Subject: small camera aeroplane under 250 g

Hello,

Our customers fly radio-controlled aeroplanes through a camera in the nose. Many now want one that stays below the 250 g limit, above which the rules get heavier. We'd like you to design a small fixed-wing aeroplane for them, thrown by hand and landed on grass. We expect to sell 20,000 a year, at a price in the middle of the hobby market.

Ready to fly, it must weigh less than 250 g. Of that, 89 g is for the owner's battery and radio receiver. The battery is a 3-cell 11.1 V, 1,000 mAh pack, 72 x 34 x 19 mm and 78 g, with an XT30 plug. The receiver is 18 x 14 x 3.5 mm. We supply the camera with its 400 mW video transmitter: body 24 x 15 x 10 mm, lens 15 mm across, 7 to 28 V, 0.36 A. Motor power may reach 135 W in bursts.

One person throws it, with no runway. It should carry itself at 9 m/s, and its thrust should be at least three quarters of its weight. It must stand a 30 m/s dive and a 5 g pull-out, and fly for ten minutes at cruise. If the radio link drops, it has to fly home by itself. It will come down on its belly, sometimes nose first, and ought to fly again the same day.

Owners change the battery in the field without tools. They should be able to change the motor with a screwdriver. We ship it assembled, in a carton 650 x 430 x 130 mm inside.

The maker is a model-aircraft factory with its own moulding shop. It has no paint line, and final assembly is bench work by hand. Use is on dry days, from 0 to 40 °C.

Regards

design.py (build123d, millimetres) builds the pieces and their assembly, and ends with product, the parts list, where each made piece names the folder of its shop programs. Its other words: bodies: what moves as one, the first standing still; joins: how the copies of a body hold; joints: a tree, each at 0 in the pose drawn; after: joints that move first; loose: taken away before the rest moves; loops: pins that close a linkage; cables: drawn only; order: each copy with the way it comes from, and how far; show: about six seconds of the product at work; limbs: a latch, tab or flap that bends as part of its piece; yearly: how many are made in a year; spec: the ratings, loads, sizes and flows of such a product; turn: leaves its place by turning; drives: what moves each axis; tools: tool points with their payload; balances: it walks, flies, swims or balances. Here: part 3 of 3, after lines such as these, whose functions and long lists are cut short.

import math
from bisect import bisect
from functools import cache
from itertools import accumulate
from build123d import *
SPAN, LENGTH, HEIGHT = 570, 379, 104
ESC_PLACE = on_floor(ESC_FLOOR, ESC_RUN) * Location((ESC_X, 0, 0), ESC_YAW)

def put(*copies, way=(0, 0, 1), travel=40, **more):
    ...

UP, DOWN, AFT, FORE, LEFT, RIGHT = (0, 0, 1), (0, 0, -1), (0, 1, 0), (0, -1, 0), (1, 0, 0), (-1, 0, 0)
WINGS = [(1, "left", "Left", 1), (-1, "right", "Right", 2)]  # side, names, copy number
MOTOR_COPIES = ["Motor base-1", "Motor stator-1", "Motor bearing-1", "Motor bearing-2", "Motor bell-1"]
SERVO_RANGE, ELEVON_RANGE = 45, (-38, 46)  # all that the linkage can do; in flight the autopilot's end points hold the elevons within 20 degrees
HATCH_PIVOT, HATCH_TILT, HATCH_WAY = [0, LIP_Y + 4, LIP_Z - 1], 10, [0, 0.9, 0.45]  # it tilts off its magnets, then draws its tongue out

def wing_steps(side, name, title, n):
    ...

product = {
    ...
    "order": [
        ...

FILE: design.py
        put("Throttle plug-1", travel=20),
        # The drive with its wires slides in from aft; in service it is unplugged under the rear cover, and draws out aft with its plug
        {"group": "drive", "steps": [put("Motor bracket-1"), put("Bracket insert-1", "Bracket insert-2", way=DOWN, travel=10),
                                     put(*MOTOR_COPIES, way=AFT), put(*(f"Motor screw-{n}" for n in range(1, 5)), way=FORE, travel=35)]},
        put("@drive", way=AFT),
        put("Bracket screw-1", "Bracket screw-2", way=DOWN, travel=20),
        {"put": ["Motor plug-1"], "path": [list(Plane(ESC_PLACE).y_dir * 6.2), [0, 0, 30]]},
        {"group": "top", "steps": [
            put("Upper fuselage-1"),
            put("Magnet holder-1", "Magnet holder-2", travel=20),
            put("Magnet-1", "Magnet-2", travel=20),
            put("Mounting tape-3", way=DOWN),
            put("Satellite receiver-1", way=DOWN)]},
        put("@top", travel=70),
        put("Satellite plug-1"),
        put("Spar-1", way=(1, 0, 0), travel=200),
        *(step for wing in WINGS for step in wing_steps(*wing)),
        put("Servo plug-1", "Servo plug-2"),
        *({"put": [copy], "path": [[15, 0, 0], [0, 0, 45]]} for copy in ("Mounting tape-2", "Radio receiver-1")),
        put("Radio plug-1", "Radio aerial-1"),
        {"group": "camera", "steps": [put("Camera-1", "Camera lens-1"), put("Camera strap-1", way=DOWN, travel=10),
                                      put("Camera pad-1", way=(1, 0, 0), travel=10), put("Camera pad-2", way=(-1, 0, 0), travel=10)]},
        put("@camera"),
        put("Video aerial-1"),
        {"group": "camera plugs", "steps": [put("Camera socket-1"), put("Camera plug-1", way=FORE, travel=10)]},
        put("@camera plugs", travel=60),
        put("Camera fairing-1", way=FORE, travel=50),
        put("Rear cover-1", way=(0, 0.05, 1), travel=20),
        put("Propeller-1", way=AFT, travel=20),
        put("Propeller nut-1", way=AFT, travel=15),
        # The pack goes in under the nose's lip just clear of its pad, and is pressed down at the wall
        {"put": ["Battery-1"], "path": [[0, 0, 3], [0, 14, 0], [0, 0, 50]]},
        put("Balance plug-1", travel=60),
        {"group": "power plugs", "steps": [put("Battery socket-1"), put("Battery plug-1", way=LEFT, travel=10)]},
        put("@power plugs", travel=60),
        {"group": "hatch", "steps": [put("Hatch-1"), put("Pull tab-1", "Magnet-3", "Magnet-4", way=DOWN, travel=30)]},
        put("@hatch", way=HATCH_WAY, travel=60, turn={"at": HATCH_PIVOT, "axis": [1, 0, 0], "angle": HATCH_TILT}),
    ],
    "show": [
        {"move": {"left servo": SERVO_RANGE, "right servo": SERVO_RANGE}, "seconds": 0.7},
        {"move": {"left servo": -SERVO_RANGE, "right servo": -SERVO_RANGE}, "seconds": 0.9},
        {"move": {"left servo": 12, "right servo": 12, "propeller": 720}, "seconds": 1.1},
        {"move": {"left servo": 22, "right servo": -22, "propeller": 2160}, "seconds": 1.1, "steady": True},
        {"move": {"left servo": -22, "right servo": 22, "propeller": 3600}, "seconds": 1.1, "steady": True},
        {"move": {"left servo": 0, "right servo": 0, "propeller": 5040}, "seconds": 1.1, "steady": True},
    ],
    # With wires and glue the design weighs 240 g, and 249 g with the whole payload
    "spec": {"size": [SPAN, LENGTH, HEIGHT], "grams": 241, "volts": 11.1, "watts": 135},
}
